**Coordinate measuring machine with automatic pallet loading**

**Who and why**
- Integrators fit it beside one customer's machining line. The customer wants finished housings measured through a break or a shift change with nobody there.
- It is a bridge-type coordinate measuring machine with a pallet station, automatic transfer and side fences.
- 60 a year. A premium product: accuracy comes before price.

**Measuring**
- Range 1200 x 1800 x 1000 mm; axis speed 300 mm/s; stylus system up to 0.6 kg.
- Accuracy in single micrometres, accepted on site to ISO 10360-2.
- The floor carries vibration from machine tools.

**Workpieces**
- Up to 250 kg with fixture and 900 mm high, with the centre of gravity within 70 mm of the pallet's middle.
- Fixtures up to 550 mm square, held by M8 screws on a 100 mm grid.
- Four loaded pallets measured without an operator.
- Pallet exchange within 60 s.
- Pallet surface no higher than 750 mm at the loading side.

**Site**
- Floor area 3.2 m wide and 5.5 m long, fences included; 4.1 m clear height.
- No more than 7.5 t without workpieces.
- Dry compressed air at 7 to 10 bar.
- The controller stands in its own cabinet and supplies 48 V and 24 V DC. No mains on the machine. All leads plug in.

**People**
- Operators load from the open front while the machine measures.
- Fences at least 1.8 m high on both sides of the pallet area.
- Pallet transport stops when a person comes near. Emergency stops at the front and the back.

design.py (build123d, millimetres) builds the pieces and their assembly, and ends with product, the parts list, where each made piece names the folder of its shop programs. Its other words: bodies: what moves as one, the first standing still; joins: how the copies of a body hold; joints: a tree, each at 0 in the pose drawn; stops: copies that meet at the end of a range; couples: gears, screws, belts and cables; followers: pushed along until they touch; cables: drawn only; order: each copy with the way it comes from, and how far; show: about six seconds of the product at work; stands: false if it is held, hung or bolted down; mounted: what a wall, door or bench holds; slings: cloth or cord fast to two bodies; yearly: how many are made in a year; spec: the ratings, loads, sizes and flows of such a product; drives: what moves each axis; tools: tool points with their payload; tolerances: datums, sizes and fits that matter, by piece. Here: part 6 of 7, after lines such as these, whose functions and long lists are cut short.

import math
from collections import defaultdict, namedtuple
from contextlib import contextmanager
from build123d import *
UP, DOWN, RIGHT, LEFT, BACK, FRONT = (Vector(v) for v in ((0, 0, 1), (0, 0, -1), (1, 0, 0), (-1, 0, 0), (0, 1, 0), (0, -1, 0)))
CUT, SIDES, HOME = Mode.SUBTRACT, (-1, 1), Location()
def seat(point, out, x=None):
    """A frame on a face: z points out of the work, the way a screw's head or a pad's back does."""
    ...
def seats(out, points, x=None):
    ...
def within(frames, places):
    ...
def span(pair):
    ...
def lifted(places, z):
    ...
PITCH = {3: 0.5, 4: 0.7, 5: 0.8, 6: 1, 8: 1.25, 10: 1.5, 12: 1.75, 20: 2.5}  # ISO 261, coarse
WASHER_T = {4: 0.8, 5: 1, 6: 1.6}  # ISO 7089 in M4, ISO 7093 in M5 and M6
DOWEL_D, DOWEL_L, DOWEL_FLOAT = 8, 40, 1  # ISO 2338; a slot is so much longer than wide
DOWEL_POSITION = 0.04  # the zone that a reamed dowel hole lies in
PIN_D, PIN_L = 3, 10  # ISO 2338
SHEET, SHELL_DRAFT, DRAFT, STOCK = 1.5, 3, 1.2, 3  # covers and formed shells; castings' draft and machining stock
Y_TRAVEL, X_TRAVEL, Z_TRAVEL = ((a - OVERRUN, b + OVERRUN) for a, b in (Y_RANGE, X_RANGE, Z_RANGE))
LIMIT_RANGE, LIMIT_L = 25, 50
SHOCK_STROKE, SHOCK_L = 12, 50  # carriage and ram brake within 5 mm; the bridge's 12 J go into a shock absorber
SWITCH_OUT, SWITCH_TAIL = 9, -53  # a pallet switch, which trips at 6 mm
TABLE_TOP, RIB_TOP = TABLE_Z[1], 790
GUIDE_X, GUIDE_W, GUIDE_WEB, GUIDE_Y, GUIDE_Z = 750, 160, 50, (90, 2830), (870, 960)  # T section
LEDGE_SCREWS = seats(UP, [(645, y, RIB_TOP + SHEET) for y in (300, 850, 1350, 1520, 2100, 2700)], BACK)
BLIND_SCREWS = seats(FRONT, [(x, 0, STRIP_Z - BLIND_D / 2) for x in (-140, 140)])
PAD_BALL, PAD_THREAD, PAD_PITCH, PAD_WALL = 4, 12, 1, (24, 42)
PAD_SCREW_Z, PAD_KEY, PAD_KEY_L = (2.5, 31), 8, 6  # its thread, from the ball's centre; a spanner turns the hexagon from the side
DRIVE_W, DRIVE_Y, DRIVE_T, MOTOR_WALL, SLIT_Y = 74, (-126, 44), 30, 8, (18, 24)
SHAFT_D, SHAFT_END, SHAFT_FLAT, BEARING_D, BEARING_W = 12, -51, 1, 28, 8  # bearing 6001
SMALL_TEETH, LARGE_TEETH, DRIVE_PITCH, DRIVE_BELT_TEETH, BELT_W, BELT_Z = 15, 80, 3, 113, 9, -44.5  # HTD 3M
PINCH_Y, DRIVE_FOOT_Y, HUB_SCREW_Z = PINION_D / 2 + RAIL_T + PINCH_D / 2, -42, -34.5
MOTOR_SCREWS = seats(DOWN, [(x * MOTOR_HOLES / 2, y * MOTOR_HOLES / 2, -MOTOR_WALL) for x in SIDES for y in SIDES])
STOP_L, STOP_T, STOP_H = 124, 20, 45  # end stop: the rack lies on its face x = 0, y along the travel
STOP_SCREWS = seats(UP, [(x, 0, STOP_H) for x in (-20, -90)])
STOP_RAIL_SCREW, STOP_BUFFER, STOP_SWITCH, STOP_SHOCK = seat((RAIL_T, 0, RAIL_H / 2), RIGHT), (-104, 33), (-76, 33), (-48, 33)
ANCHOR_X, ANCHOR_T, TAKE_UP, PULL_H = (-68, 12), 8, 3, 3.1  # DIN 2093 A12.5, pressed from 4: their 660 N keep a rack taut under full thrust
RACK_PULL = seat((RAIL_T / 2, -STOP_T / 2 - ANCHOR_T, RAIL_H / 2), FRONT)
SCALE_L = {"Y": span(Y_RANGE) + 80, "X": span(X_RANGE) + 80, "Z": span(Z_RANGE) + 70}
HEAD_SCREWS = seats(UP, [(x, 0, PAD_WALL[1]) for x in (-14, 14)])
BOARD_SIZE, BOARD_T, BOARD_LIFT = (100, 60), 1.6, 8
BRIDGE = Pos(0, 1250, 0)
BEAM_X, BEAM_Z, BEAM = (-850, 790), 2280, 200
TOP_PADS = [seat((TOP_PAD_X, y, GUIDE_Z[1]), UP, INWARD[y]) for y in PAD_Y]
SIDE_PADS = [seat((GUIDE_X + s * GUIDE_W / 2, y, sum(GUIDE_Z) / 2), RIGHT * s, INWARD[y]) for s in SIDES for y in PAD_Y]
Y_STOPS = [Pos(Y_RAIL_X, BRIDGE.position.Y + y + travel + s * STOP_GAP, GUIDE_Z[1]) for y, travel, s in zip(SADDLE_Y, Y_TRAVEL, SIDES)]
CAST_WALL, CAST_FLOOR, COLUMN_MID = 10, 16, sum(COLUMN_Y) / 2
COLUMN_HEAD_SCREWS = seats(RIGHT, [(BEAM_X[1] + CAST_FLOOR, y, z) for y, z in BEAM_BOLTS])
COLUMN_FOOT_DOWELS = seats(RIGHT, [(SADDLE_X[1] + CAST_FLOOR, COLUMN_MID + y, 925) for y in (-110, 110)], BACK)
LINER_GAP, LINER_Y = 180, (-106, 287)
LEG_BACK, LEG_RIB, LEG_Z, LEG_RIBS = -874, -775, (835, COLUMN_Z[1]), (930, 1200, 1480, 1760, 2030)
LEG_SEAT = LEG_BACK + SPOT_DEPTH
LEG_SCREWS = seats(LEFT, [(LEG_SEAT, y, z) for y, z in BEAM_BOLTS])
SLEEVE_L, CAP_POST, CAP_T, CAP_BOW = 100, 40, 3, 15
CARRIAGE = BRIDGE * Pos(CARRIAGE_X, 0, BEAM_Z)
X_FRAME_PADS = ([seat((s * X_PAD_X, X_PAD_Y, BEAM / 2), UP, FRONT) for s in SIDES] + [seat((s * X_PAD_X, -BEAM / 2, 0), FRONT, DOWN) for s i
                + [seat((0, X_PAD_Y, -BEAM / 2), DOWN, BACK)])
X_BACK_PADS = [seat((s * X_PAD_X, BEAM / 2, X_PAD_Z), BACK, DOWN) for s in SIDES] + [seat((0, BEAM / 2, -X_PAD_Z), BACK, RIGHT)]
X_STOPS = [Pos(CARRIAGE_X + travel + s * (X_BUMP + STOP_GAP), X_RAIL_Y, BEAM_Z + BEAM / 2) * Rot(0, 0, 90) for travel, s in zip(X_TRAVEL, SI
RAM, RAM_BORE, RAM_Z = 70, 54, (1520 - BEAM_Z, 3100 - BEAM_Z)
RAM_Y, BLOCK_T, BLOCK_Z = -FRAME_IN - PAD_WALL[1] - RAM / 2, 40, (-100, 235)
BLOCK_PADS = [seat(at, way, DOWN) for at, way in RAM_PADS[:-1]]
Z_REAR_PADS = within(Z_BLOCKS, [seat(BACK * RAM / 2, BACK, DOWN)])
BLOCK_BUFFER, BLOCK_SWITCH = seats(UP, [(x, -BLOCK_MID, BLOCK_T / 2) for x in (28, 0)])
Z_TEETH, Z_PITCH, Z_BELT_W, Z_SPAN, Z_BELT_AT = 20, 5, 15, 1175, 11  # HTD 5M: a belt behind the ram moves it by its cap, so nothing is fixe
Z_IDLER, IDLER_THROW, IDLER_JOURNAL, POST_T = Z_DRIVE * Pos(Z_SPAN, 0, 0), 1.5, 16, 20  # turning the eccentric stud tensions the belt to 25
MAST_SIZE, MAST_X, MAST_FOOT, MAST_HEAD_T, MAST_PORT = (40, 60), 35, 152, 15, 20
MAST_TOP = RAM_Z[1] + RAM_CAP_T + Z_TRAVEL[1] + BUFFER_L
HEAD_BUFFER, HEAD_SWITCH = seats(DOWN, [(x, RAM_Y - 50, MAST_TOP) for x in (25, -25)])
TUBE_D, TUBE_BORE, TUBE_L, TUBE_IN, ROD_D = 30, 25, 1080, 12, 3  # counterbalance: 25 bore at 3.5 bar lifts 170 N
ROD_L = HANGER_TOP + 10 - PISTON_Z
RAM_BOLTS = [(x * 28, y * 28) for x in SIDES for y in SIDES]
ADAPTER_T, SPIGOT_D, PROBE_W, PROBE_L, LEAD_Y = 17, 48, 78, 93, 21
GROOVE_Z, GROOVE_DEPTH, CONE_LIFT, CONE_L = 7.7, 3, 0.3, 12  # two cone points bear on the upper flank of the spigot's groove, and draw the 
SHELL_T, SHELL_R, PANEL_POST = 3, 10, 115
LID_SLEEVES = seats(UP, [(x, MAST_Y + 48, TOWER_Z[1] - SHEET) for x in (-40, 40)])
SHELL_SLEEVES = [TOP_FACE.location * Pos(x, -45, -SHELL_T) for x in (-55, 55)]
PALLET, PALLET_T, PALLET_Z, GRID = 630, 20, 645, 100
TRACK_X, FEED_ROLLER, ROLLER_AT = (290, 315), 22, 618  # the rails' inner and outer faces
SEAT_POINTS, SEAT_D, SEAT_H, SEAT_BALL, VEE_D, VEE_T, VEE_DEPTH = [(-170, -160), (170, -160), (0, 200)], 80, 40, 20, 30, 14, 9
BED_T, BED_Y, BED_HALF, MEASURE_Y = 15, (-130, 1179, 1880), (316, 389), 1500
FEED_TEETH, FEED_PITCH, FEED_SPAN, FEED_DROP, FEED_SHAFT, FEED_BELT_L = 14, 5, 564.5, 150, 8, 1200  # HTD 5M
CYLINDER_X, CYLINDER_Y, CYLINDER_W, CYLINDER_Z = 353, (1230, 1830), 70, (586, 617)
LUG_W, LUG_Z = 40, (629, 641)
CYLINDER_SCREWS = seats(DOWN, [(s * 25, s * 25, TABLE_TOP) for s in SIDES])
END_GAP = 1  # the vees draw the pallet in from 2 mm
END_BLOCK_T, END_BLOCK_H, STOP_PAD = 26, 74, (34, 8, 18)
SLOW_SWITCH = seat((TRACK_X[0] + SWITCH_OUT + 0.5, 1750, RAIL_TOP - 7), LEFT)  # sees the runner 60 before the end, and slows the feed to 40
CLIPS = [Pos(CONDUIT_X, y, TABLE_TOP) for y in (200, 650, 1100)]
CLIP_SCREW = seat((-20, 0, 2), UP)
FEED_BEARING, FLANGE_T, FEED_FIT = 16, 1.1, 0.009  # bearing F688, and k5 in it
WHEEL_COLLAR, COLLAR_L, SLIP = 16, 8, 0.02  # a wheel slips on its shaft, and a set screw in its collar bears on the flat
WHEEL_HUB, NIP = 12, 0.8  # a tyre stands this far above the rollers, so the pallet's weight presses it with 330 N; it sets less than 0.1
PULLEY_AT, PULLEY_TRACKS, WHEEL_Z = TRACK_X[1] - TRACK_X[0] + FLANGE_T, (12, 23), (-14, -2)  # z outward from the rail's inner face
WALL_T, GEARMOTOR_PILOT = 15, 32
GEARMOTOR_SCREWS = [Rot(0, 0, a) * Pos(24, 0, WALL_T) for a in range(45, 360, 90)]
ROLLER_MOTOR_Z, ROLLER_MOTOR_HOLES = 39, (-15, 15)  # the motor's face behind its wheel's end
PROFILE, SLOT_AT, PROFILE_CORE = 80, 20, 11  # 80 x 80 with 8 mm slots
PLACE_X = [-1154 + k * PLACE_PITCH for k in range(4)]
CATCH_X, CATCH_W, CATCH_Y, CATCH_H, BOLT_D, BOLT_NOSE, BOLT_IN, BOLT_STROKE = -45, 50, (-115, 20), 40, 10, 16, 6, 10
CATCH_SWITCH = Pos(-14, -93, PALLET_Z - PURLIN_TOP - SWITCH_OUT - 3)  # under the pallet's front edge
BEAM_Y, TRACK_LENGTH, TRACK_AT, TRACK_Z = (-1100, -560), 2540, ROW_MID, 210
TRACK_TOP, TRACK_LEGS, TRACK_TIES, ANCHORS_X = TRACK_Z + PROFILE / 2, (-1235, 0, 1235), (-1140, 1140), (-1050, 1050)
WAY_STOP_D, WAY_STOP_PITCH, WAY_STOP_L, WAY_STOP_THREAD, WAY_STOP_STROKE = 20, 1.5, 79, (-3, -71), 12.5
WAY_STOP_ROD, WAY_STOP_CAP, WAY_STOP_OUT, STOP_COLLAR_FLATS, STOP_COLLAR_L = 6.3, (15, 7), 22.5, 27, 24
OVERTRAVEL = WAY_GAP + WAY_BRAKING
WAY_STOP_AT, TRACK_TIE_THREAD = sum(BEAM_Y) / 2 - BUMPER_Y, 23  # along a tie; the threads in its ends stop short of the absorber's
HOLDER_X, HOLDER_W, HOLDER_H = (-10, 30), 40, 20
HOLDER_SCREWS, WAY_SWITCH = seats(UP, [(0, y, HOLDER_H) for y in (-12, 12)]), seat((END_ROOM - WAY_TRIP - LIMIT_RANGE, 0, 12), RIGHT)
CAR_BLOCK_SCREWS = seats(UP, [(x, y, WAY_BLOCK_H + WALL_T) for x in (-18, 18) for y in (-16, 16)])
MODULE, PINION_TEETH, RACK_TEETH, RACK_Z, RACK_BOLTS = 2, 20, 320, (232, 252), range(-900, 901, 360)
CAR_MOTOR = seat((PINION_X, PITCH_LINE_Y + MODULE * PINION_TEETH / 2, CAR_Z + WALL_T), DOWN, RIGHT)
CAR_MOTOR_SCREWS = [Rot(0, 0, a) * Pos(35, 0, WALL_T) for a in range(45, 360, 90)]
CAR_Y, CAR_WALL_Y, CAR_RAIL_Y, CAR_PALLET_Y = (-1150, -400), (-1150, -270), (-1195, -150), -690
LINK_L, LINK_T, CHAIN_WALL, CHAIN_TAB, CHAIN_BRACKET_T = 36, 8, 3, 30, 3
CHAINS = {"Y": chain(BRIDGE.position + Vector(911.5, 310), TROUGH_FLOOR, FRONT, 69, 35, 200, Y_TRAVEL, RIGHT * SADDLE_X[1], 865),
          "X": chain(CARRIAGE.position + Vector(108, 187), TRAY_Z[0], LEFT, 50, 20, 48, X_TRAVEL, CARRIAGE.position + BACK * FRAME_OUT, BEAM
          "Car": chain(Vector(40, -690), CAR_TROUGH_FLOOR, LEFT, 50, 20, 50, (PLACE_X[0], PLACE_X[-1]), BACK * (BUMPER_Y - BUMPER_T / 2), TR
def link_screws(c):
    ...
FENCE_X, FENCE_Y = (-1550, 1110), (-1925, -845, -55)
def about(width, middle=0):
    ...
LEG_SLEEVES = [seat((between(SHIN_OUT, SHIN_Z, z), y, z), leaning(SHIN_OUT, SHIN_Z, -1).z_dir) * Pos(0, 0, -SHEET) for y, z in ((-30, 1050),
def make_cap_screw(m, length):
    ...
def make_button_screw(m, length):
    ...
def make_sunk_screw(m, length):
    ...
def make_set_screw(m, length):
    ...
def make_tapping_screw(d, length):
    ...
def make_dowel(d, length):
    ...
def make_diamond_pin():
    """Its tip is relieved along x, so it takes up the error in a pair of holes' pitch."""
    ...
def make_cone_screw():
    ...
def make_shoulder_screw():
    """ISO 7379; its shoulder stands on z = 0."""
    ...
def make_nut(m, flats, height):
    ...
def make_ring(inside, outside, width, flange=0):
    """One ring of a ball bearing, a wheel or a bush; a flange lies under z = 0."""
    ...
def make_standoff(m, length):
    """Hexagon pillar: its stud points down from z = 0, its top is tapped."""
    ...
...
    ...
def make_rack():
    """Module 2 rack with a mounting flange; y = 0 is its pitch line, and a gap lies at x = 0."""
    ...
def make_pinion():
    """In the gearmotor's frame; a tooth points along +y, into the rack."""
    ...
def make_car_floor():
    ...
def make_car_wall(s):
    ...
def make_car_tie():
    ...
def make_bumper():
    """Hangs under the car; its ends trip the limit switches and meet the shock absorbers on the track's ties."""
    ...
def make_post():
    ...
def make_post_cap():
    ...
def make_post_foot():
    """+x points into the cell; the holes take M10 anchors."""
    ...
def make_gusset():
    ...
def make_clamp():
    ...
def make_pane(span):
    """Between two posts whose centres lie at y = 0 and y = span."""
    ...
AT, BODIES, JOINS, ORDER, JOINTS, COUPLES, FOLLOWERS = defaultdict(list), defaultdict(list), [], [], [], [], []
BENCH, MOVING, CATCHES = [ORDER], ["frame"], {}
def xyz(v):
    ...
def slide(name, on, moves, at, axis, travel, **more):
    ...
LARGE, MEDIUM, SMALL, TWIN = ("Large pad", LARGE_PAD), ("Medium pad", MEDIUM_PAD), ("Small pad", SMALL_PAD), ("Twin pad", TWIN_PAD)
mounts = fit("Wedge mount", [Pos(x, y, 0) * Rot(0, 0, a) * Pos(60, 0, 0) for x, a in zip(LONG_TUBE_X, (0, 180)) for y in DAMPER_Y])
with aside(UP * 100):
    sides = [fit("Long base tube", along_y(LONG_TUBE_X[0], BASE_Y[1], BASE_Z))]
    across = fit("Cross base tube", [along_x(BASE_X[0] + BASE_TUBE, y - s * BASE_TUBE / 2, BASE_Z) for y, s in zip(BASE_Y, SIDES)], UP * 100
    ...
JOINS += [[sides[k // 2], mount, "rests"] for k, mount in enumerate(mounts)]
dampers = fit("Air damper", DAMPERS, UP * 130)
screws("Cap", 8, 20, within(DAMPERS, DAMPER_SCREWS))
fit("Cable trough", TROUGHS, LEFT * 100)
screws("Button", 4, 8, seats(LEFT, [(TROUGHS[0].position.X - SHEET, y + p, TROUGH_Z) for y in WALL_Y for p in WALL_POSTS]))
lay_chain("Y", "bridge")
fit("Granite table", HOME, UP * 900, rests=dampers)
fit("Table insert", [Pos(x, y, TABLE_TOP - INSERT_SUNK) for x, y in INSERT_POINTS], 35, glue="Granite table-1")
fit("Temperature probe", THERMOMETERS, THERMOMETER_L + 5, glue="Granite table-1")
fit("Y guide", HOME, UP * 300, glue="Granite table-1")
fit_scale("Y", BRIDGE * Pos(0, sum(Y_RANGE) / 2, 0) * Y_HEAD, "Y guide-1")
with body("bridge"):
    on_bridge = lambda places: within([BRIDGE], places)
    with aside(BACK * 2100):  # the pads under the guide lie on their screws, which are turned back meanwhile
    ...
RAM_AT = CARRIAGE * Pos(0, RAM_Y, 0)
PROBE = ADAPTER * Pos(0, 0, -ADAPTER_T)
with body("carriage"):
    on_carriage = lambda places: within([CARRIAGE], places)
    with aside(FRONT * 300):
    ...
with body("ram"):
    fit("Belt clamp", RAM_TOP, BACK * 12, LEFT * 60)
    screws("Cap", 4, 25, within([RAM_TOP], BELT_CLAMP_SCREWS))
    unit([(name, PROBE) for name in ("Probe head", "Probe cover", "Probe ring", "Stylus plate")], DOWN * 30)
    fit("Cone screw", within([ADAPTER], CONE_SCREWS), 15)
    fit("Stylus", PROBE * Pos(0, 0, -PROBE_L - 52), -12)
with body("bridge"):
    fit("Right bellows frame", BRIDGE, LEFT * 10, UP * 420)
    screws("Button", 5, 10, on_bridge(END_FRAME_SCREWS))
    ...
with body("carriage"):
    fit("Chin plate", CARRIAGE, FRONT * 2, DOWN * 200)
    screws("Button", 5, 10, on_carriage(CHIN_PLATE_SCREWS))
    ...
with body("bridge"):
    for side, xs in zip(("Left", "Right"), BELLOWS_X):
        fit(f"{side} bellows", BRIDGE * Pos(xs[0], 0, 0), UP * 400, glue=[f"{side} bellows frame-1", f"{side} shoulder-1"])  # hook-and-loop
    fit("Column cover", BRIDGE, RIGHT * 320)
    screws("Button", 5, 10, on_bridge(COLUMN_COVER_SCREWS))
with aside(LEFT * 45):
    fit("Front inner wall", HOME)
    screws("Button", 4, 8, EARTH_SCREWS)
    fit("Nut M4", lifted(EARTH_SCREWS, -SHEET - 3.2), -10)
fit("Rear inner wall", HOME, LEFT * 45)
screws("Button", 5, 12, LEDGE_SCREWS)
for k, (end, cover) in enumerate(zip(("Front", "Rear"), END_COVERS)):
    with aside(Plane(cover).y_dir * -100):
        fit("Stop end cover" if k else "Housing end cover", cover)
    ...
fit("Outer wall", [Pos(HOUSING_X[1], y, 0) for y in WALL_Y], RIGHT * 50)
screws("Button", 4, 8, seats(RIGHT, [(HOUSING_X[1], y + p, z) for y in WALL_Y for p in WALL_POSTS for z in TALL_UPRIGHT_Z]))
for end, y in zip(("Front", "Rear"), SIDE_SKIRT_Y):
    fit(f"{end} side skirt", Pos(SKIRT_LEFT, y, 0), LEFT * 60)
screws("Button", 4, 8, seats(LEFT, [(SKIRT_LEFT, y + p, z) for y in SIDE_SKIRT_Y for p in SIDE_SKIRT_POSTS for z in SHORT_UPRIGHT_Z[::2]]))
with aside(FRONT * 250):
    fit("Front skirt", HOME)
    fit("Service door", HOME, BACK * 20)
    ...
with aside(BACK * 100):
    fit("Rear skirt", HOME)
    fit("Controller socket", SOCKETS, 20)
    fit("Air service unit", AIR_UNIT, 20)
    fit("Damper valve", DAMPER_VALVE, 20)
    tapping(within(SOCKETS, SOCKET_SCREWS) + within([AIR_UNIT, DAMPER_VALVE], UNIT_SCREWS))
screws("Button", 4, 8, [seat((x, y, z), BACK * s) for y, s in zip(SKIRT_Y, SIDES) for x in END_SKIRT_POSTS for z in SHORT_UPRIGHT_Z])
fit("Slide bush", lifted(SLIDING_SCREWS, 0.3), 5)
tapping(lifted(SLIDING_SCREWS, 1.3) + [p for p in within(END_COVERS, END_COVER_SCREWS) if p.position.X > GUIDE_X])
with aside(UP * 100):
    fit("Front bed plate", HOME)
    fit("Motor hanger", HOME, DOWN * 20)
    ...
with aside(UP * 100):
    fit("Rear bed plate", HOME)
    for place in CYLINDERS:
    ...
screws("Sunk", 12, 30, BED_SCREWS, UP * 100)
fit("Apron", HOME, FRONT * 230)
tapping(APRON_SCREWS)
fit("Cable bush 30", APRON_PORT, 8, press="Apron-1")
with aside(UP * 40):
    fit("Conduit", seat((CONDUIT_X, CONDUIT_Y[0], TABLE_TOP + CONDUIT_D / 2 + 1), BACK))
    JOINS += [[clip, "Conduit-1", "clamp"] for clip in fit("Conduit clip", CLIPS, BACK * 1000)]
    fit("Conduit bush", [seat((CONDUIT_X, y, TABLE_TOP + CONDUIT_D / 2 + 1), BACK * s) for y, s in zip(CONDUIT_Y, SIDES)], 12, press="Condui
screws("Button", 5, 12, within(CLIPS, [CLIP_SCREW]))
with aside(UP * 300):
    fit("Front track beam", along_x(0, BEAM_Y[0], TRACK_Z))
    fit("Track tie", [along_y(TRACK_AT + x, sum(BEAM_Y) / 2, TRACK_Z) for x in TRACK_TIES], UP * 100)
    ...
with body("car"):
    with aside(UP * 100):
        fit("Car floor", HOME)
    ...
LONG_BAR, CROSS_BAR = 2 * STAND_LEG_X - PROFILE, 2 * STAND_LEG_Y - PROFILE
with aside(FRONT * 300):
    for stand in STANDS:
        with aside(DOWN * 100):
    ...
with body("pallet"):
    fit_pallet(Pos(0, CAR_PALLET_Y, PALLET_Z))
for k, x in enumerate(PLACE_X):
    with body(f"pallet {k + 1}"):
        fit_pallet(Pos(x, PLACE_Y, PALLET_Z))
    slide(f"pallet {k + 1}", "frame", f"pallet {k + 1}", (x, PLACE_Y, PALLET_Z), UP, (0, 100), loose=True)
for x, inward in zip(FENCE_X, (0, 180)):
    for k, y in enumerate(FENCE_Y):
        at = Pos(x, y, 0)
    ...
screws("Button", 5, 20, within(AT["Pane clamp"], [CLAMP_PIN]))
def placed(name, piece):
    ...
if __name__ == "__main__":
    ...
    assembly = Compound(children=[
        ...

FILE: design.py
        *placed("Stylus", make_stylus()),  # Stylus
        *placed("Beam tray", make_tray()),  # Beam tray
        *placed("Left bellows frame", make_left_frame()),  # Left bellows frame
        *placed("Right bellows frame", make_right_frame()),  # Right bellows frame
        *placed("End cap", make_end_cap()),  # End cap
        *placed("Cover post", make_sleeve()),  # Cover post
        *placed("Leg cover", make_leg_cover()),  # Leg cover
        *placed("Leg liner", make_leg_liner()),  # Leg liner
        *placed("Column cover", make_column_cover()),  # Column cover
        *placed("Column liner", make_column_liner()),  # Column liner
        *placed("Chin plate", make_chin_plate()),  # Chin plate
        *placed("Back panel", make_back_panel()),  # Back panel
        *placed("Back box", make_back_box()),  # Back box
        *placed("Left shoulder", make_shoulder(-1)),  # Left shoulder
        *placed("Right shoulder", make_shoulder(1)),  # Right shoulder
        *placed("Left tower half", make_tower_half(-1)),  # Left tower half
        *placed("Right tower half", make_tower_half(1)),  # Right tower half
        *placed("Tower shell", make_tower_shell()),  # Tower shell
        *placed("Front inner wall", make_inner_wall(False)),  # Front inner wall
        *placed("Rear inner wall", make_inner_wall(True)),  # Rear inner wall
        *placed("Outer wall", make_outer_wall()),  # Outer wall
        *placed("Housing end cover", make_end_cover()),  # Housing end cover
        *placed("Stop end cover", make_end_cover(True)),  # Stop end cover
        *placed("Strip roller", make_blind()),  # Strip roller
        *placed("Front side skirt", make_side_skirt(False)),  # Front side skirt
        *placed("Rear side skirt", make_side_skirt(True)),  # Rear side skirt
        *placed("Front skirt", make_front_skirt()),  # Front skirt
        *placed("Rear skirt", make_rear_skirt()),  # Rear skirt
        *placed("Service door", make_door()),  # Service door
        *placed("Lift valve", make_valve()),  # Lift valve
        *placed("Damper valve", make_valve()),  # Damper valve
        *placed("Controller socket", make_socket()),  # Controller socket
        *placed("Air service unit", make_air_unit()),  # Air service unit
        *placed("Front bed plate", make_front_bed()),  # Front bed plate
        *placed("Rear bed plate", make_rear_bed()),  # Rear bed plate
        *placed("Left bed rail", make_bed_rail(-1)),  # Left bed rail
        *placed("Right bed rail", make_bed_rail(1)),  # Right bed rail
        *placed("Bed guard", make_bed_guard()),  # Bed guard
        *placed("Motor hanger", make_hanger()),  # Motor hanger
        *placed("Apron", make_apron()),  # Apron
        *placed("Track roller", make_cam_follower(FEED_ROLLER, 12, 23)),  # Track roller
        *placed("Roller bearing outer ring", make_ring(11.2, FEED_BEARING, 5 - FLANGE_T, 18)),  # Roller bearing outer ring
        *placed("Roller bearing inner ring", make_ring(FEED_SHAFT, 10.6, 5 - FLANGE_T, 10.6)),  # Roller bearing inner ring
        *placed("Feed shaft", make_feed_shaft()),  # Feed shaft
        *placed("Wheel hub", make_wheel_hub()),  # Wheel hub
        *placed("Wheel tyre", make_ring(WHEEL_HUB, FEED_ROLLER + 2 * NIP, span(WHEEL_Z))),  # Wheel tyre
        *placed("Feed pulley", make_feed_pulley()),  # Feed pulley
        *placed("Short feed belt", make_belt((FEED_TEETH, FEED_TEETH), FEED_PITCH, FEED_DROP)),  # Short feed belt
        *placed("Long feed belt", make_belt((FEED_TEETH, FEED_TEETH), FEED_PITCH, FEED_SPAN, tensioner=True)),  # Long feed belt
        *placed("Belt tensioner", make_tensioner()),  # Belt tensioner
        *placed("Feed gearmotor", make_gearmotor(60, 150, GEARMOTOR_PILOT, FEED_SHAFT, GEARMOTOR_SCREWS, 6)),  # Feed gearmotor
        *placed("Feed gearmotor shaft", make_output_shaft(FEED_SHAFT, 50, 30)),  # Feed gearmotor shaft
        *placed("Roller gearmotor", make_gearmotor(36, 60, 14, FEED_SHAFT, roller_motor_screws(0), 3)),  # Roller gearmotor
        *placed("Roller gearmotor shaft", make_output_shaft(FEED_SHAFT - SLIP, ROLLER_MOTOR_Z + COLLAR_L, 30)),  # Roller gearmotor shaft
        *placed("Lift cylinder", make_cylinder()),  # Lift cylinder
        *placed("Lift cylinder rod", make_cylinder_rod()),  # Lift cylinder rod
        *placed("Left lift rail", make_lift_rail(-1)),  # Left lift rail
        *placed("Right lift rail", make_lift_rail(1)),  # Right lift rail
        *placed("Cross tie", make_cross_tie()),  # Cross tie
        *placed("Lift lug", make_lug()),  # Lift lug
        *placed("Ball cup", make_seat()),  # Ball cup
        *placed("Seat ball", make_ball(SEAT_BALL)),  # Seat ball
        *placed("End block", make_end_block()),  # End block
        *placed("Conduit", make_conduit()),  # Conduit
        *placed("Conduit bush", make_conduit_bush()),  # Conduit bush
        *placed("Cable bush 30", make_cable_bush(30)),  # Cable bush 30
        *placed("Cable bush 50", make_cable_bush(50)),  # Cable bush 50
        *placed("Slide bush", make_bush(7, SHEET + 0.3, 4.3, 14, 1)),  # Slide bush
        *placed("Conduit clip", make_clip()),  # Conduit clip
        *placed("Front track beam", make_track_beam(False)),  # Front track beam
        *placed("Rear track beam", make_track_beam(True)),  # Rear track beam
        *placed("Track tie", make_track_tie()),  # Track tie
        *placed("Track leg", make_track_leg()),  # Track leg
        *placed("Levelling foot", make_levelling_foot()),  # Levelling foot
        *placed("Floor bracket", make_anchor()),  # Floor bracket
        *placed("Junction box", make_junction_box()),  # Junction box
        *placed("Safety scanner", make_scanner()),  # Safety scanner
        *placed("Car trough", make_car_trough()),  # Car trough
        *placed("Rack", make_rack()),  # Rack
        *placed("Pinion", make_pinion()),  # Pinion
        *placed("Profile rail", make_way()),  # Profile rail
        *placed("Rail block", make_way_block()),  # Rail block
        *placed("Way stop", make_way_stop()),  # Way stop
        *placed("Way stop rod", make_way_stop_rod()),  # Way stop rod
        *placed("Stop collar", make_nut(WAY_STOP_D, STOP_COLLAR_FLATS, STOP_COLLAR_L)),  # Stop collar
        *placed("Switch holder", make_switch_holder()),  # Switch holder
        *placed("Car floor", make_car_floor()),  # Car floor
        *placed("Left car wall", make_car_wall(-1)),  # Left car wall
        *placed("Right car wall", make_car_wall(1)),  # Right car wall
        *placed("Car tie", make_car_tie()),  # Car tie
        *placed("Car bumper", make_bumper()),  # Car bumper
        *placed("Catch block", make_catch_block()),  # Catch block
        *placed("Catch solenoid", make_catch_solenoid()),  # Catch solenoid
        *placed("Catch bolt", make_catch_bolt()),  # Catch bolt
        *placed("Shuttle gearmotor", make_gearmotor(84, 220, 50, 16, CAR_MOTOR_SCREWS, 6)),  # Shuttle gearmotor
        *placed("Shuttle gearmotor shaft", make_output_shaft(16, CAR_MOTOR.position.Z - RACK_Z[0], 40, 5)),  # Shuttle gearmotor shaft
        *placed("Left car rail", make_car_rail(-1)),  # Left car rail
        *placed("Right car rail", make_car_rail(1)),  # Right car rail
        *placed("Car guard", make_car_guard()),  # Car guard
        *placed("Stand leg", make_stand_leg()),  # Stand leg
        *placed("Front bar", make_bar(LONG_BAR, True)),  # Front bar
        *placed("Rear bar", make_bar(LONG_BAR)),  # Rear bar
        *placed("Cross bar", make_bar(CROSS_BAR)),  # Cross bar
        *placed("Joist", make_joist()),  # Joist
        *placed("Front purlin", make_purlin(False)),  # Front purlin
        *placed("Rear purlin", make_purlin(True)),  # Rear purlin
        *placed("Stand panel", make_stand_panel()),  # Stand panel
        *placed("Left place rail", make_place_rail(-1)),  # Left place rail
        *placed("Right place rail", make_place_rail(1)),  # Right place rail
        *placed("Stop pad", make_stop_pad()),  # Stop pad
        *placed("Motor bracket", make_motor_bracket()),  # Motor bracket
        *placed("Ledge", make_ledge()),  # Ledge
        *placed("Fascia", make_fascia()),  # Fascia
        *placed("Stop fascia", make_fascia(True)),  # Stop fascia
        *placed("Side panel", make_side_panel()),  # Side panel
        *placed("Call button", make_push_button()),  # Call button
        *placed("Button nut", make_ring(22, 28, 5)),  # Button nut
        *placed("Stop box", make_stop_box()),  # Stop box
        *placed("Stop knob", make_stop_knob()),  # Stop knob
        *placed("Pallet", make_pallet()),  # Pallet
        *placed("Pallet vee", make_vee()),  # Pallet vee
        *placed("Runner", make_runner()),  # Runner
        *placed("Fence post", make_post()),  # Fence post
        *placed("Post foot", make_post_foot()),  # Post foot
        *placed("Gusset", make_gusset()),  # Gusset
        *placed("Post cap", make_post_cap()),  # Post cap
        *placed("Pane clamp", make_clamp()),  # Pane clamp
        *placed("Front pane", make_pane(span(FENCE_Y[:2]))),  # Front pane
        *placed("Rear pane", make_pane(span(FENCE_Y[1:]))),  # Rear pane
        *placed("Dowel", make_dowel(DOWEL_D, DOWEL_L)),  # Dowel
        *placed("Diamond pin", make_diamond_pin()),  # Diamond pin
        *placed("Clocking pin", make_dowel(PIN_D, PIN_L)),  # Clocking pin
        *placed("Cone screw", make_cone_screw()),  # Cone screw
        *placed("Shoulder screw", make_shoulder_screw()),  # Shoulder screw
        *placed("Washer M4", make_ring(4.3, 9, WASHER_T[4])),  # Washer M4
        *placed("Washer M5", make_ring(5.3, 15, WASHER_T[5])),  # Washer M5
        *placed("Washer M6", make_ring(6.4, 18, WASHER_T[6])),  # Washer M6
        *placed("Tapping screw", make_tapping_screw(4.2, 9.5)),  # Tapping screw
        *placed("Nut M3", make_nut(3, 5.5, 2.4)),  # Nut M3
        *placed("Nut M4", make_nut(4, 7, 3.2)),  # Nut M4
        *placed("Nut M10", make_nut(10, 16, 8.4)),  # Nut M10
        *placed("Nut M8x1", make_nut(8, 13, 4)),  # Nut M8x1
        *placed("Nut M12", make_nut(12, 18, 10.8)),  # Nut M12
        *placed("Nut M12x1", make_nut(12, 18, 6)),  # Nut M12x1
        *placed("Pillar M3x8", make_standoff(3, 8)),  # Pillar M3x8
        *placed("Pillar M6x40", make_standoff(6, 40)),  # Pillar M6x40
        *placed("Pillar M6x115", make_standoff(6, 115)),  # Pillar M6x115
        *placed("Pillar M6x180", make_standoff(6, 180)),  # Pillar M6x180
        *placed("Button screw M4x8", make_button_screw(4, 8)),  # Button screw M4x8
        *placed("Button screw M5x10", make_button_screw(5, 10)),  # Button screw M5x10
        *placed("Button screw M5x12", make_button_screw(5, 12)),  # Button screw M5x12
        *placed("Button screw M5x20", make_button_screw(5, 20)),  # Button screw M5x20
        *placed("Button screw M6x10", make_button_screw(6, 10)),  # Button screw M6x10
        *placed("Button screw M6x12", make_button_screw(6, 12)),  # Button screw M6x12
        *placed("Button screw M6x16", make_button_screw(6, 16)),  # Button screw M6x16
        *placed("Cap screw M3x6", make_cap_screw(3, 6)),  # Cap screw M3x6
        *placed("Cap screw M3x8", make_cap_screw(3, 8)),  # Cap screw M3x8
        *placed("Cap screw M3x30", make_cap_screw(3, 30)),  # Cap screw M3x30
        *placed("Cap screw M4x16", make_cap_screw(4, 16)),  # Cap screw M4x16
        *placed("Cap screw M4x25", make_cap_screw(4, 25)),  # Cap screw M4x25
        *placed("Cap screw M4x30", make_cap_screw(4, 30)),  # Cap screw M4x30
        *placed("Cap screw M5x20", make_cap_screw(5, 20)),  # Cap screw M5x20
        *placed("Cap screw M5x30", make_cap_screw(5, 30)),  # Cap screw M5x30
        *placed("Cap screw M6x12", make_cap_screw(6, 12)),  # Cap screw M6x12
        *placed("Cap screw M6x16", make_cap_screw(6, 16)),  # Cap screw M6x16
        *placed("Cap screw M6x20", make_cap_screw(6, 20)),  # Cap screw M6x20
        *placed("Cap screw M6x25", make_cap_screw(6, 25)),  # Cap screw M6x25
        *placed("Cap screw M6x30", make_cap_screw(6, 30)),  # Cap screw M6x30
        *placed("Cap screw M6x35", make_cap_screw(6, 35)),  # Cap screw M6x35
        *placed("Cap screw M6x45", make_cap_screw(6, 45)),  # Cap screw M6x45
        *placed("Cap screw M6x50", make_cap_screw(6, 50)),  # Cap screw M6x50
        *placed("Cap screw M6x55", make_cap_screw(6, 55)),  # Cap screw M6x55
        *placed("Cap screw M6x60", make_cap_screw(6, 60)),  # Cap screw M6x60
        *placed("Cap screw M8x16", make_cap_screw(8, 16)),  # Cap screw M8x16
        *placed("Cap screw M8x20", make_cap_screw(8, 20)),  # Cap screw M8x20
        *placed("Cap screw M8x35", make_cap_screw(8, 35)),  # Cap screw M8x35
        *placed("Cap screw M8x40", make_cap_screw(8, 40)),  # Cap screw M8x40
        *placed("Cap screw M8x50", make_cap_screw(8, 50)),  # Cap screw M8x50
        *placed("Cap screw M8x70", make_cap_screw(8, 70)),  # Cap screw M8x70
        *placed("Cap screw M8x80", make_cap_screw(8, 80)),  # Cap screw M8x80
        *placed("Cap screw M8x100", make_cap_screw(8, 100)),  # Cap screw M8x100
        *placed("Cap screw M10x16", make_cap_screw(10, 16)),  # Cap screw M10x16
        *placed("Cap screw M10x35", make_cap_screw(10, 35)),  # Cap screw M10x35
        *placed("Cap screw M10x45", make_cap_screw(10, 45)),  # Cap screw M10x45
        *placed("Cap screw M12x40", make_cap_screw(12, 40)),  # Cap screw M12x40
        *placed("Cap screw M12x45", make_cap_screw(12, 45)),  # Cap screw M12x45
        *placed("Set screw M3x5", make_set_screw(3, 5)),  # Set screw M3x5
        *placed("Set screw M4x5", make_set_screw(4, 5)),  # Set screw M4x5
        *placed("Set screw M6x6", make_set_screw(6, 6)),  # Set screw M6x6
        *placed("Set screw M6x10", make_set_screw(6, 10)),  # Set screw M6x10
        *placed("Sunk screw M5x16", make_sunk_screw(5, 16)),  # Sunk screw M5x16
        *placed("Sunk screw M6x25", make_sunk_screw(6, 25)),  # Sunk screw M6x25
        *placed("Sunk screw M8x40", make_sunk_screw(8, 40)),  # Sunk screw M8x40
        *placed("Sunk screw M12x30", make_sunk_screw(12, 30)),  # Sunk screw M12x30
        *placed("Sunk screw M12x100", make_sunk_screw(12, 100)),  # Sunk screw M12x100
    ])


# ================================================================== product
def made(material, finish, *names, **more):
    return {name: {"folder": name.lower().replace(" ", "_"), "material": material, "finish": finish, **more} for name in names}


def bought(what, finish, parts, **more):
    """parts: the grams of each piece of the unit."""
    return {name: {"bought": what, "finish": finish, "grams": grams, **more} for name, grams in parts.items()}


def threads(places, m, z0, z1, pitch=None, male=False):
    return [{"male": male, "d": m, "pitch": pitch or PITCH[m], "from": xyz((p * Pos(0, 0, z0)).position), "to": xyz((p * Pos(0, 0, z1)).position)} for p in places]


def stud(m, z0, z1, pitch=None):
    return threads([HOME], m, z0, z1, pitch, True)


def pad_threads(pads):
    return threads(pads, PAD_THREAD, PAD_WALL[1], PAD_WALL[0], PAD_PITCH)


WHITE, BLACK, BRIGHT, BLUE, TINT, STONE = "#eef0f2 paint", "#1d1e21 paint", "aluminium", "#7dbfea anodised", "clear #5aaee6 plastic", "#33363b stone"
STEEL, SHEET_STEEL, PLATE, SHEET_ALU, SECTION = "mild steel S235", "steel DC01", "aluminium 6061-T6", "aluminium 5052-H32", "aluminium 6063-T6"
STANDARDS = {"Cap screw": "ISO4762", "Button screw": "ISO7380", "Sunk screw": "ISO10642", "Set screw": "ISO4026"}
PIECES = {
    **made(STEEL, "#5a5e64 paint", "Long base tube", "Cross base tube", "Bearer", "Short upright", "Tall upright"),
    **made(STEEL, WHITE, "Fence post", "Gusset"),
    **made("structural steel S355", WHITE, "Post foot"),
    **made(STEEL, "zinc steel", "Floor bracket", "Motor bracket", "Cross tie", "Rack anchor", "Y chain bracket", "X chain bracket", "Car chain bracket"),
    **made(SHEET_STEEL, WHITE, "Front inner wall", "Rear inner wall", "Outer wall", "Housing end cover", "Front side skirt", "Rear side skirt", "Front skirt", "Rear skirt",
           "Stop end cover", "Service door", "Apron", "Cable trough", "Car trough"),
    **made(SHEET_STEEL, BLACK, "Bed guard"),
    **made(SHEET_ALU, WHITE, "Beam tray", "Left bellows frame", "Right bellows frame", "Leg cover", "Leg liner", "Column cover", "Column liner", "Chin plate", "Back panel",
           "Back box", "Left shoulder", "Right shoulder", "Left tower half", "Right tower half"),
    **made(SHEET_ALU, BRIGHT, "Strip bracket", "Car guard", "Ledge"),
    **made("ABS", "#eef0f2 plastic", "Tower shell", "End cap"),
    **made("aluminium A356", BRIGHT, "Saddle", "Column", "Leg", "Carriage"),
    **made(PLATE, BRIGHT, "End stop", "Drive housing", "Keeper", "Foot", "Back plate", "Ram guide", "Ram cap", "Balance tube", "Mast head", "Probe adapter", "Motor hanger", "Bearing spacer",
           "Car floor", "Left car wall", "Right car wall", "Car tie", "Left car rail", "Right car rail", "Car bumper", "Left place rail", "Right place rail", "Catch block", "Pane clamp",
           "Drive foot", "Idler post", "Rod hanger", "Switch holder"),
    **made(PLATE, "#66686c anodised", "Front bed plate", "Rear bed plate"),
    **made(PLATE, "#1d1e21 anodised", "Left bed rail", "Right bed rail", "Left lift rail", "Right lift rail"),
    **made(PLATE, "#7a5c34 anodised", "Lift lug", "End block"),
    **made(PLATE, BLUE, "Pallet"),
    **made(SECTION, BRIGHT, "Mast", "Front track beam", "Rear track beam", "Track tie", "Track leg", "Stand leg", "Front bar", "Rear bar", "Cross bar", "Joist",
           "Front purlin", "Rear purlin"),
    **made("steel C45", "steel", "Feed shaft"),
    **made("steel C45", "blackened steel", "Runner", "Ball cup"),
    **made("tool steel O1", "steel", "Pallet vee"),
    **made("alloy steel 42CrMo4", "steel", "Drive shaft"),
    **made("alloy steel 42CrMo4", "blackened steel", "Pad screw"),
    **made("stainless steel 303", "stainless steel", "Table insert"),
    **made("stainless steel 304", "stainless steel", "Balance rod", "Conduit", "Cover post"),
    **made("PC", TINT, "Stand panel", "Fascia", "Stop fascia", "Side panel"),
    **made("PC", "clear", "Front pane", "Rear pane"),
    **made("FR4", "green", "Axis board"),
    **bought("granite table 1750 x 2720, lapped, with bonded inserts", STONE, {"Granite table": 5095000}, material="granite"),
    **bought("granite guide beam 160 x 170 x 2740, lapped", STONE, {"Y guide": 146000}, material="granite"),
    **bought("alumina crossbeam 200 x 200 x 1640, lapped", "#ece8de stone", {"Crossbeam": 80500}, material="ceramic"),
    **bought("alumina ram 70 x 70 x 1580, lapped", "#eeeff0 stone", {"Ram": 13200}, material="ceramic"),
    **bought("levelling wedge mount 200 x 160, 40 kN", "#5a5e64 paint", {"Wedge mount": 11000}),
    **bought("membrane air spring 280, 27 kN at 6 bar, with level valve and rest", "#2b2d30 paint", {"Air damper": 17000}),
    **bought("pleated bellows 368 x 383, 30 pleats, 66 closed, 1300 open", "#151517 fabric", {"Left bellows": 900, "Right bellows": 950}, material="fabric", flexible=True),
    **bought("roller cover 346 wide, 0.3 coated fabric on a spring roller", "#d9dbde fabric", {"Front strip": 145, "Rear strip": 170}, material="fabric", flexible=True),
    **bought("roller cover 346 wide, 0.3 coated fabric on a spring roller", BRIGHT, {"Strip roller": 700}),
    **{name: piece for axis, length in SCALE_L.items() for name, piece in bought(f"glass-ceramic scale {length} long, floating in its holder", "#c9a75a metal",
                                                                                 {f"{axis} scale": round(0.02 * length), f"{axis} scale holder": round(0.022 * length)}).items()},
    **bought("optical read head 5 V, 1 Vpp with reference mark, 0.1 A", "black plastic", {"Read head": 30}),
    **{name: piece for (name, d), grams in ((LARGE, 400), (MEDIUM, 255), (SMALL, 98), (TWIN, 33))
       for piece in bought(f"flat air bearing {d}, porous carbon face lapped to 1 um, with ball socket", "#55575a anodised", {name: grams}).values()},
    **bought("cable chain 63 x 29 inside, radius 200, with end links", "black plastic", {"Y chain": 1150, "Y chain end": 30}, material="PA6-GF30"),
    **bought("cable chain 44 x 14 inside, radius 48, with end links", "black plastic", {"X chain": 380, "X chain end": 22}, material="PA6-GF30"),
    **bought("cable chain 44 x 14 inside, radius 50, with end links", "black plastic", {"Car chain": 540, "Car chain end": 22}, material="PA6-GF30"),
    **bought("hydraulic shock absorber M12 x 1, stroke 12, 18 J", "blackened steel", {"Shock absorber": 42}),
    **bought("rubber buffer 18 x 15, M6", "black rubber", {"Buffer": 7}),
    **bought("industrial shock absorber M20 x 1.5, stroke 12.5, 41 J, spring return", "blackened steel", {"Way stop": 133, "Way stop rod": 16.4}),
    **bought("stop collar M20 x 1.5, hexagon 27, 24 long", "blackened steel", {"Stop collar": 60}),
    **bought("photoelectric limit switch M8 x 1, 24 V, normally closed, 25 mm fixed range", "stainless steel", {"Limit switch": 13}),
    **bought("inductive switch M8 x 1, 24 V, 6 mm range on all metals", "stainless steel", {"Pallet switch": 14}),
    **bought("inductive switch 6.5 x 24, 24 V, 2 mm range on all metals", "stainless steel", {"Seat switch": 4}),
    **bought("safety laser scanner 24 V 4 W, 275 degrees, 4 m field, two safe outputs", "#e3c21c paint", {"Safety scanner": 650}),
    **bought("push-in fitting M5 for 4 mm tube", "nickel", {"Air fitting": 3}),
    **bought("air manifold, twelve 4 mm and one 8 mm self-sealing push-in ports", BRIGHT, {"Manifold": 135}),
    **bought("timing pulley HTD 3M, 80 teeth, 9 wide", BRIGHT, {"Large pulley": 146}),
    **bought("timing pulley HTD 3M, 15 teeth, 9 wide", BRIGHT, {"Small pulley": 6}),
    **bought("twin timing pulley HTD 5M, 14 teeth, 9 wide", BRIGHT, {"Feed pulley": 19}),
    **bought(f"timing belt HTD {DRIVE_BELT_TEETH * DRIVE_PITCH}-3M-9", "black rubber", {"Drive belt": 7}, material="rubber", flexible=True),
    **bought(f"timing belt HTD {2 * FEED_DROP + FEED_TEETH * FEED_PITCH}-5M-9", "black rubber", {"Short feed belt": 12}, material="rubber", flexible=True),
    **bought(f"timing belt HTD {FEED_BELT_L}-5M-9", "black rubber", {"Long feed belt": 39}, material="rubber", flexible=True),
    **bought(f"timing belt HTD {2 * Z_SPAN + Z_TEETH * Z_PITCH}-5M-15, steel cord", "black rubber", {"Z belt": 150}, material="rubber", flexible=True),
    **bought("timing pulley HTD 5M, 20 teeth, 15 wide, steel, bore 8", "steel", {"Z pulley": 88}),
    **bought("idler pulley HTD 5M, 20 teeth, 15 wide, on ball bearings and an eccentric M10 stud", "steel", {"Idler stud": 55, "Idler pulley": 60}),
    **bought("belt clamping plate HTD 5M, 15 wide", BRIGHT, {"Belt clamp": 19}),
    **bought("eccentric tension roller 22 x 24, throw 3", "steel", {"Belt tensioner": 68}),
    **bought("hardened and ground rack and pinion sets, module 1, 16 teeth, racks 18 x 10, dry-film lubricated", "steel", {"Axis pinion": 19, "Y rack": 3440, "X rack": 1980}),
    **bought("sintered bronze bush 3 x 6 x 6", "bronze", {"Rod bush": 0.9}),
    **bought("stud roller 32 x 14, M10 threaded to the collar", "steel", {"Back-up roller": 100}),
    **bought("stud roller 22 x 12, M10 threaded to the collar", "blackened steel", {"Track roller": 48}),
    **bought("drive wheel 23.6 x 12, bore 8, cast polyurethane 80 A on a steel hub with a set-screw collar", "steel", {"Wheel hub": 15}),
    **bought("drive wheel 23.6 x 12, bore 8, cast polyurethane 80 A on a steel hub with a set-screw collar", "#c8742c rubber", {"Wheel tyre": 4.6}, material="TPU"),
    **bought("rubber pad 34 x 18 x 8", "black rubber", {"Stop pad": 6}, material="rubber"),
    **bought("locking solenoid 24 V 12 W, bolt 10, stroke 10, spring-extended, with position switch", "zinc steel", {"Catch solenoid": 270, "Catch bolt": 80}),
    **bought("flanged ball bearing F688", "steel", {"Roller bearing outer ring": 3, "Roller bearing inner ring": 1.5}),
    **bought("four disc springs DIN 2093 C16 in series, 3.6 free", "blackened steel", {"Disc springs": 1.9}),
    **bought("four disc springs DIN 2093 A12.5 in series, 4 free", "blackened steel", {"Rack springs": 2}),
    **bought("DC servo motor 48 V 200 W, 0.64 Nm, with encoder", BLACK, {"Y stator": 1000, "Y rotor": 480, "Y encoder": 110}),
    **bought("DC servo motor 48 V 100 W, 0.32 Nm, with encoder", BLACK, {"X stator": 720, "X rotor": 340, "X encoder": 110}),
    **bought("DC servo motor 48 V 200 W, 0.64 Nm, with 24 V 1.3 Nm spring brake and encoder", BLACK, {"Z stator": 1000, "Z rotor": 490, "Z brake": 380, "Z encoder": 110}),
    **bought("servo gearmotor 48 V 400 W, 20:1 planetary, with brake, absolute encoder and fieldbus amplifier", BLACK, {"Shuttle gearmotor": 4800, "Shuttle gearmotor shaft": 140}),
    **bought("servo gearmotor 48 V 200 W, 10:1 planetary, with brake and fieldbus amplifier", BLACK, {"Feed gearmotor": 1900, "Feed gearmotor shaft": 30}),
    **bought("servo gearmotor 24 V 40 W, 19:1 planetary, with fieldbus amplifier", BLACK, {"Roller gearmotor": 330, "Roller gearmotor shaft": 26}),
    **bought("pancake air cylinder 63 x 10, spring return, with position switch", BRIGHT, {"Lift cylinder": 270, "Lift cylinder rod": 140}),
    **bought("steel ball 25, grade G20, sorted in steps of 2 um, tapped M3, with thread lock", "steel", {"Ball piston": 63}),
    **bought("spherical washer and seat, M3", "blackened steel", {"Ball seat": 1.6}),
    **bought("precision air regulator 0 to 8 bar, relieving", BLACK, {"Balance regulator": 140}),
    **bought("panel pressure gauge 26, 0 to 6 bar", "nickel", {"Balance gauge": 25}),
    **bought("3/2 solenoid valve 24 V 2 W with inlet and exhaust throttles", BLACK, {"Lift valve": 160}),

    **bought("3/2 solenoid valve 24 V 2 W, 700 l/min", BLACK, {"Damper valve": 160}),
    **bought("air service unit with shut-off valve, filters, regulator and pressure switch", "#8b8f94 paint", {"Air service unit": 650}),
    **bought("modular bulkhead socket size 10 B, three modules", "#8b8f94 paint", {"Controller socket": 130}),
    **bought("junction box 220 x 70 x 60 with a 24 V fieldbus node, 24 inputs and 16 outputs, fuses and twenty cable glands", "#8b8f94 paint", {"Junction box": 850}),
    **bought("active scanning probe head", "#c4c6c9 metal", {"Probe head": 1500}),
    **bought("active scanning probe head", "black plastic", {"Probe cover": 40, "Probe ring": 150}),
    **bought("active scanning probe head", "#c4c6c9 metal", {"Stylus plate": 60}),
    **bought("stylus M5, 8 mm ruby ball, 80 long", "stainless steel", {"Stylus": 14}),
    **bought("end bush for conduit 20", "black plastic", {"Conduit bush": 1}, material="PA6"),
    **bought("cable bush for a 30 mm hole", "black plastic", {"Cable bush 30": 1.1}, material="PA6"),
    **bought("cable bush for a 50 mm hole", "black plastic", {"Cable bush 50": 1.9}, material="PA6"),
    **bought("shoulder washer M4, 7 x 1.8, flange 14", "#eef0f2 plastic", {"Slide bush": 0.2}, material="PA6"),
    **bought("large washer ISO7093 M5, 15 x 1", "zinc steel", {"Washer M5": 1.2}),
    **bought("large washer ISO7093 M6, 18 x 1.6", "zinc steel", {"Washer M6": 2.8}),
    **bought("Pt100 temperature probe 6 x 80", "stainless steel", {"Temperature probe": 25}),
    **bought("conduit clip 20", "zinc steel", {"Conduit clip": 9}),
    **bought("levelling foot 80, M12, with anchor lug", "zinc steel", {"Levelling foot": 330}),
    **bought("rack and pinion set, module 2, 20 teeth", "steel", {"Rack": 12200, "Pinion": 205}),
    **bought("profile rail guide size 20, 2380 long, two blocks", "steel", {"Profile rail": 5300, "Rail block": 400}),
    **bought("lit push button 22 mm, 24 V", "#e8f4fc plastic", {"Call button": 30}),
    **bought("ring nut M22 x 1.5", "black plastic", {"Button nut": 2}),
    **bought("emergency stop station, two break contacts", "#dfe6ec plastic", {"Stop box": 180}),
    **bought("emergency stop station, two break contacts", "#c0281e plastic", {"Stop knob": 25}),
    **bought("tube plug 50 x 50", "#eef0f2 plastic", {"Post cap": 13}, material="HDPE"),
    **bought("hexagon standoff M3 x 8, male and female", "nickel", {"Pillar M3x8": 1.6}),
    **bought("hexagon standoff M6 x 40, male and female", "zinc steel", {"Pillar M6x40": 27}),
    **bought("hexagon standoff M6 x 115, male and female", "zinc steel", {"Pillar M6x115": 78}),
    **bought("hexagon standoff M6 x 180, male and female", "zinc steel", {"Pillar M6x180": 122}),
    **bought("diamond locating pin 8 m6 x 40, hardened and ground", "steel", {"Diamond pin": 11}),
    **bought("cone point set screw ISO4027 M6 x 12", "blackened steel", {"Cone screw": 2}),
    **bought("shoulder screw ISO7379 10 x 12.5, M8", "blackened steel", {"Shoulder screw": 23}),
    **{name: {"bought": standard} for name, standard in {
        "Bearing outer ring": "BEARING 6001", "Bearing inner ring": "BEARING 6001", "Seat ball": f"BALL {SEAT_BALL}", "Tapping screw": "TAPPING 4.2x9.5",
        "Washer M4": "ISO7089 M4", "Dowel": f"ISO2338 {DOWEL_D}x{DOWEL_L}", "Clocking pin": f"ISO2338 {PIN_D}x{PIN_L}",
        "Nut M3": "ISO4032 M3", "Nut M4": "ISO4032 M4", "Nut M10": "ISO4032 M10", "Nut M12": "ISO4032 M12", "Nut M8x1": "ISO4035 M8x1", "Nut M12x1": "ISO4035 M12x1"}.items()},
    **{name: {"bought": name.replace(kind, standard)} for name in AT for kind, standard in STANDARDS.items() if name.startswith(kind)},
}
SIDEWAYS = lambda z: [seat((0, 0, z), RIGHT)]
THREADS = {
    "Granite table": threads(LEDGE_SCREWS, 5, -SHEET, -16) + threads(within(CLIPS, [CLIP_SCREW]), 5, -2, -16),
    "Y guide": threads(within(Y_STOPS, STOP_SCREWS), 6, -STOP_H, -STOP_H - 14),
    "Crossbeam": threads(LEG_SCREWS, 12, LEG_SEAT - BEAM_X[0], -50) + threads(COLUMN_HEAD_SCREWS, 12, -CAST_FLOOR, -46) + threads(within(X_STOPS, STOP_SCREWS), 6, -STOP_H, -STOP_H - 13),
    "Ram": [t for z, out in zip(RAM_Z, (DOWN, UP)) for t in threads(seats(out, [(x, y, z) for x, y in RAM_BOLTS]), 5, 0, -14)],
    "Strip roller": threads(BLIND_SCREWS, 5, -SHEET, -14),
    "Read head": threads(HEAD_SCREWS, 4, -span(PAD_WALL), -span(PAD_WALL) - 9),
    "Buffer": stud(6, 0, -10), "Shock absorber": stud(PAD_THREAD, 0, -SHOCK_L, PAD_PITCH), "Air fitting": stud(5, 0, -4),
    "Limit switch": stud(8, 0, 4 - LIMIT_L, 1), "Pallet switch": stud(8, SWITCH_OUT, SWITCH_TAIL + 4, 1), "Cone screw": stud(6, 0, 2.25 - CONE_L), "Shoulder screw": stud(8, 0, -13),
    "Idler stud": threads([Pos(0, IDLER_THROW, 0)], 10, -POST_T + 3, -POST_T - 12, male=True), "Balance gauge": stud(PAD_THREAD, 0, -16, PAD_PITCH),
    **{name: threads([pad_port(d)], 5, 0, -6) for name, d in (LARGE, MEDIUM, SMALL, TWIN)},
    **{f"{axis} rack": threads([RACK_PULL], 6, -ANCHOR_T - TAKE_UP, -ANCHOR_T - TAKE_UP - 15) for axis in "XY"},
    **{f"{name} chain end": threads(link_screws(c), 5, -CHAIN_BRACKET_T, -CHAIN_BRACKET_T - LINK_T) for name, c in CHAINS.items()},
    "Large pulley": threads(SIDEWAYS(HUB_SCREW_Z), 4, 12, SHAFT_D / 2), "Small pulley": threads(SIDEWAYS(HUB_SCREW_Z), 4, 8, 4), "Feed pulley": threads(SIDEWAYS(3.2), 3, 9, 4),
    "Wheel hub": threads(SIDEWAYS(-COLLAR_L / 2), 4, WHEEL_COLLAR / 2, FEED_SHAFT / 2), "Back-up roller": stud(10, 0, -25), "Track roller": stud(10, 0, -23),
    **{f"{axis} stator": threads(MOTOR_SCREWS, 4, -MOTOR_WALL, -MOTOR_WALL - 10) for axis in "XYZ"},
    "Shuttle gearmotor": threads(CAR_MOTOR_SCREWS, 6, -WALL_T, -WALL_T - 14), "Feed gearmotor": threads(GEARMOTOR_SCREWS, 6, -WALL_T, -WALL_T - 14),
    "Roller gearmotor": threads(roller_motor_screws(0), 3, 0, -7),
    "Lift cylinder": threads(CYLINDER_SCREWS, 5, TABLE_TOP - CYLINDER_Z[0], -18), "Lift cylinder rod": threads([HOME], 8, LUG_Z[0], LUG_Z[0] - 15),
    "Ball piston": threads([HOME], ROD_D, 12, -1), "Balance regulator": stud(PAD_THREAD, -SHEET, 9, PAD_PITCH),
    "Stylus plate": threads([HOME], 5, -PROBE_L - 52, -PROBE_L - 42), "Stylus": stud(5, 0, 8), "Levelling foot": stud(12, 35, 92),
    "Pinion": threads(SIDEWAYS(CAR_MOTOR.position.Z - RACK_Z[1] - 7), 6, 14, 8), "Rail block": threads(CAR_BLOCK_SCREWS, 5, -WALL_T, -WALL_T - 6),
    **{f"Pillar M{m}x{length}": stud(m, 0, -2 * m) + threads([HOME], m, length, length - 2.2 * m) for m, length in ((3, BOARD_LIFT), (6, CAP_POST), (6, PANEL_POST), (6, LINER_GAP))},
    "Pad screw": stud(PAD_THREAD, *PAD_SCREW_Z, PAD_PITCH), "Cover post": stud(10, 0, -SLEEVE_L) + threads([HOME], 5, 0, -12),
    "Balance rod": stud(ROD_D, 0, 14) + stud(ROD_D, ROD_L, ROD_L - 14),
    "Saddle": pad_threads(TOP_PADS + SIDE_PADS), "Keeper": pad_threads([seat((0, 0, 0), DOWN)]), "Foot": pad_threads([HOME]), "Carriage": pad_threads(X_FRAME_PADS + Z_REAR_PADS),
    "Back plate": pad_threads(X_BACK_PADS), "Ram guide": pad_threads(BLOCK_PADS) + threads([BLOCK_SWITCH], 8, 0, -BLOCK_T, 1),
    "Leg": [t for p in LEG_SLEEVES for t in threads([p], 10, p.position.X - LEG_BACK, p.position.X - LEG_BACK - CAST_WALL - 2)],
    "Mast head": threads([HEAD_SWITCH], 8, 0, -MAST_HEAD_T, 1) + [t for p in LID_SLEEVES + SHELL_SLEEVES for t in threads([p], 10, MAST_TOP + MAST_HEAD_T - p.position.Z, MAST_TOP - p.position.Z)],
    "End stop": [t for (x, z), m in ((STOP_SWITCH, 8), (STOP_SHOCK, PAD_THREAD)) for t in threads([seat((x, 0, z), BACK)], m, *about(STOP_T), 1)],
    "End block": threads([END_SWITCH], 8, *about(END_BLOCK_T, END_SWITCH.position.Y), 1), "Right lift rail": threads([SLOW_SWITCH], 8, *(SLOW_SWITCH.position.X - x for x in TRACK_X), 1),
    "Catch block": threads([CATCH_SWITCH], 8, CATCH_H - CATCH_SWITCH.position.Z, -CATCH_SWITCH.position.Z, 1),
    "Way stop": stud(WAY_STOP_D, *WAY_STOP_THREAD, WAY_STOP_PITCH), "Stop collar": threads([HOME], WAY_STOP_D, 0, STOP_COLLAR_L, WAY_STOP_PITCH),
    "Track tie": threads(faces(RIGHT, [WAY_STOP_AT]), WAY_STOP_D, 0, -PROFILE, WAY_STOP_PITCH),
    "Switch holder": threads([WAY_SWITCH], 8, *(x - WAY_SWITCH.position.X for x in HOLDER_X), 1),
    "Call button": stud(22, 0, -15, 1.5), "Button nut": threads([HOME], 22, 0, 5, 1.5),
}
for name, listed in THREADS.items():
    PIECES[name]["threads"] = listed

FEED_TRAVEL = MEASURE_Y - CAR_PALLET_Y
FEED_TURNS = round(FEED_TRAVEL * 360 / (math.pi * FEED_ROLLER))
slide("Y", "frame", "bridge", BRIDGE.position + Vector(GUIDE_X, 0, GUIDE_Z[1]), BACK, Y_TRAVEL)
slide("X", "bridge", "carriage", CARRIAGE.position, RIGHT, X_TRAVEL)
slide("Z", "carriage", "ram", RAM_AT.position, UP, Z_TRAVEL)
SHUTTLE_RANGE = PLACE_X[0] - OVERTRAVEL, PLACE_X[-1] + OVERTRAVEL
slide("shuttle", "frame", "car", (0, BEAM_Y[0], TRACK_TOP), RIGHT, SHUTTLE_RANGE)
slide("feed", "car", "pallet", (0, CAR_PALLET_Y, PALLET_Z), BACK, (0, FEED_TRAVEL + END_GAP), lifts_off=True, after={"car catch": -BOLT_STROKE})
COUPLES += [{"follows": "pinion", "drive": "shuttle", "ratio": 360 / (math.pi * MODULE * PINION_TEETH), "between": ["Pinion-1", "Rack-1"], "unit": True},
            {"follows": car_rollers[0][0], "drive": "feed", "ratio": 360 / (math.pi * FEED_ROLLER), "between": [car_rollers[0][2], "Runner-1"], "friction": True}]


def drive(joint, fixed, moving, rated, peak, speed, brake=False):
    return {"joint": joint, "by": [fixed, moving], "rated": rated, "peak": peak, "speed": speed, "brake": brake}


product = {
    "name": "Bridge coordinate measuring machine with pallet shuttle",
    "yearly": 60,
    "pieces": PIECES,
    "bodies": {**BODIES, "frame": []},
    "joins": JOINS,
    # The column stands on a dowel and a diamond pin; their holes are reamed in matched jigs
    "tolerances": {**{name: {"features": [{"at": xyz(p.position), "d": d, "position": DOWEL_POSITION} for p in lifted(COLUMN_FOOT_DOWELS, -depth)]}
                      for name, d, depth in (("Column", DOWEL_D - 0.02, CAST_FLOOR / 2), ("Saddle", DOWEL_D + 0.02, CAST_FLOOR + 10))},
                   "Balance tube": {"features": [{"at": [0, 0, -TUBE_L / 2], "d": TUBE_BORE, "size": "H6", "ra": 0.2}]}},
    "joints": JOINTS[-5:] + JOINTS[:-5],
    "stops": [{"joint": joint, "at": at, "between": [moving, other]} for joint, moving, ends, others in
              (("Y", "Saddle-1", Y_TRAVEL, ("Shock absorber-1", "Shock absorber-2")), ("X", "Carriage-1", X_TRAVEL, ("Buffer-1", "Buffer-2")), ("Z", "Ram cap-1", Z_TRAVEL, ("Buffer-3", "Buffer-4")),
               ("shuttle", "Car bumper-1", SHUTTLE_RANGE, ("Stop collar-1", "Stop collar-2")), ("feed", "Pallet-1", [FEED_TRAVEL + END_GAP], ["Stop pad-1"])) for at, other in zip(ends, others)],
    "couples": COUPLES,
    "followers": FOLLOWERS,
    "slings": [["Left bellows-1", "bridge", "carriage"], ["Right bellows-1", "bridge", "carriage"], ["Front strip-1", "frame", "bridge"], ["Rear strip-1", "frame", "bridge"]],
    # X, Y and Z: motor torque x 80 / 15 over the pinion's 8 mm or the Z pulley's 16 mm, less losses; the amplifiers limit the thrust to 600 N. The feed's force is what a tyre grips.
    "drives": [drive("Y", "Y stator-1", "Y rotor-1", 400, 600, 300), drive("X", "X stator-1", "X rotor-1", 200, 600, 300), drive("Z", "Z stator-1", "Z rotor-1", 200, 600, 300, True),
               drive("shuttle", "Shuttle gearmotor-1", "Shuttle gearmotor shaft-1", 1150, 3000, 300, True),
               drive("feed", "Feed gearmotor-2", "Feed gearmotor shaft-2", 200, 230, 200, True), drive("bed motor", "Feed gearmotor-1", "Feed gearmotor shaft-1", 5.8, 15, 1800, True),
               drive("lift", "Lift cylinder-1", "Lift cylinder rod-1", 6400, 7000, 10),  # all four cylinders, on one valve
               *[drive(name, f"Roller gearmotor-{k + 1}", f"Roller gearmotor shaft-{k + 1}", 1.2, 3, 1260) for k, name in enumerate(["lift roller", "place 1", "place 2", "place 3", "place 4"])],
               *[drive(name, f"Catch solenoid-{k + 1}", f"Catch bolt-{k + 1}", 6, 12, 100) for k, name in enumerate(CATCHES)]],
    "tools": [{"on": "Stylus-1", "at": xyz(PROBE.position - UP * (PROBE_L + 128)), "payload_kg": 0.6}, {"on": "Pallet-1", "at": [0, CAR_PALLET_Y, PALLET_Z + PALLET_T], "payload_kg": 250}],
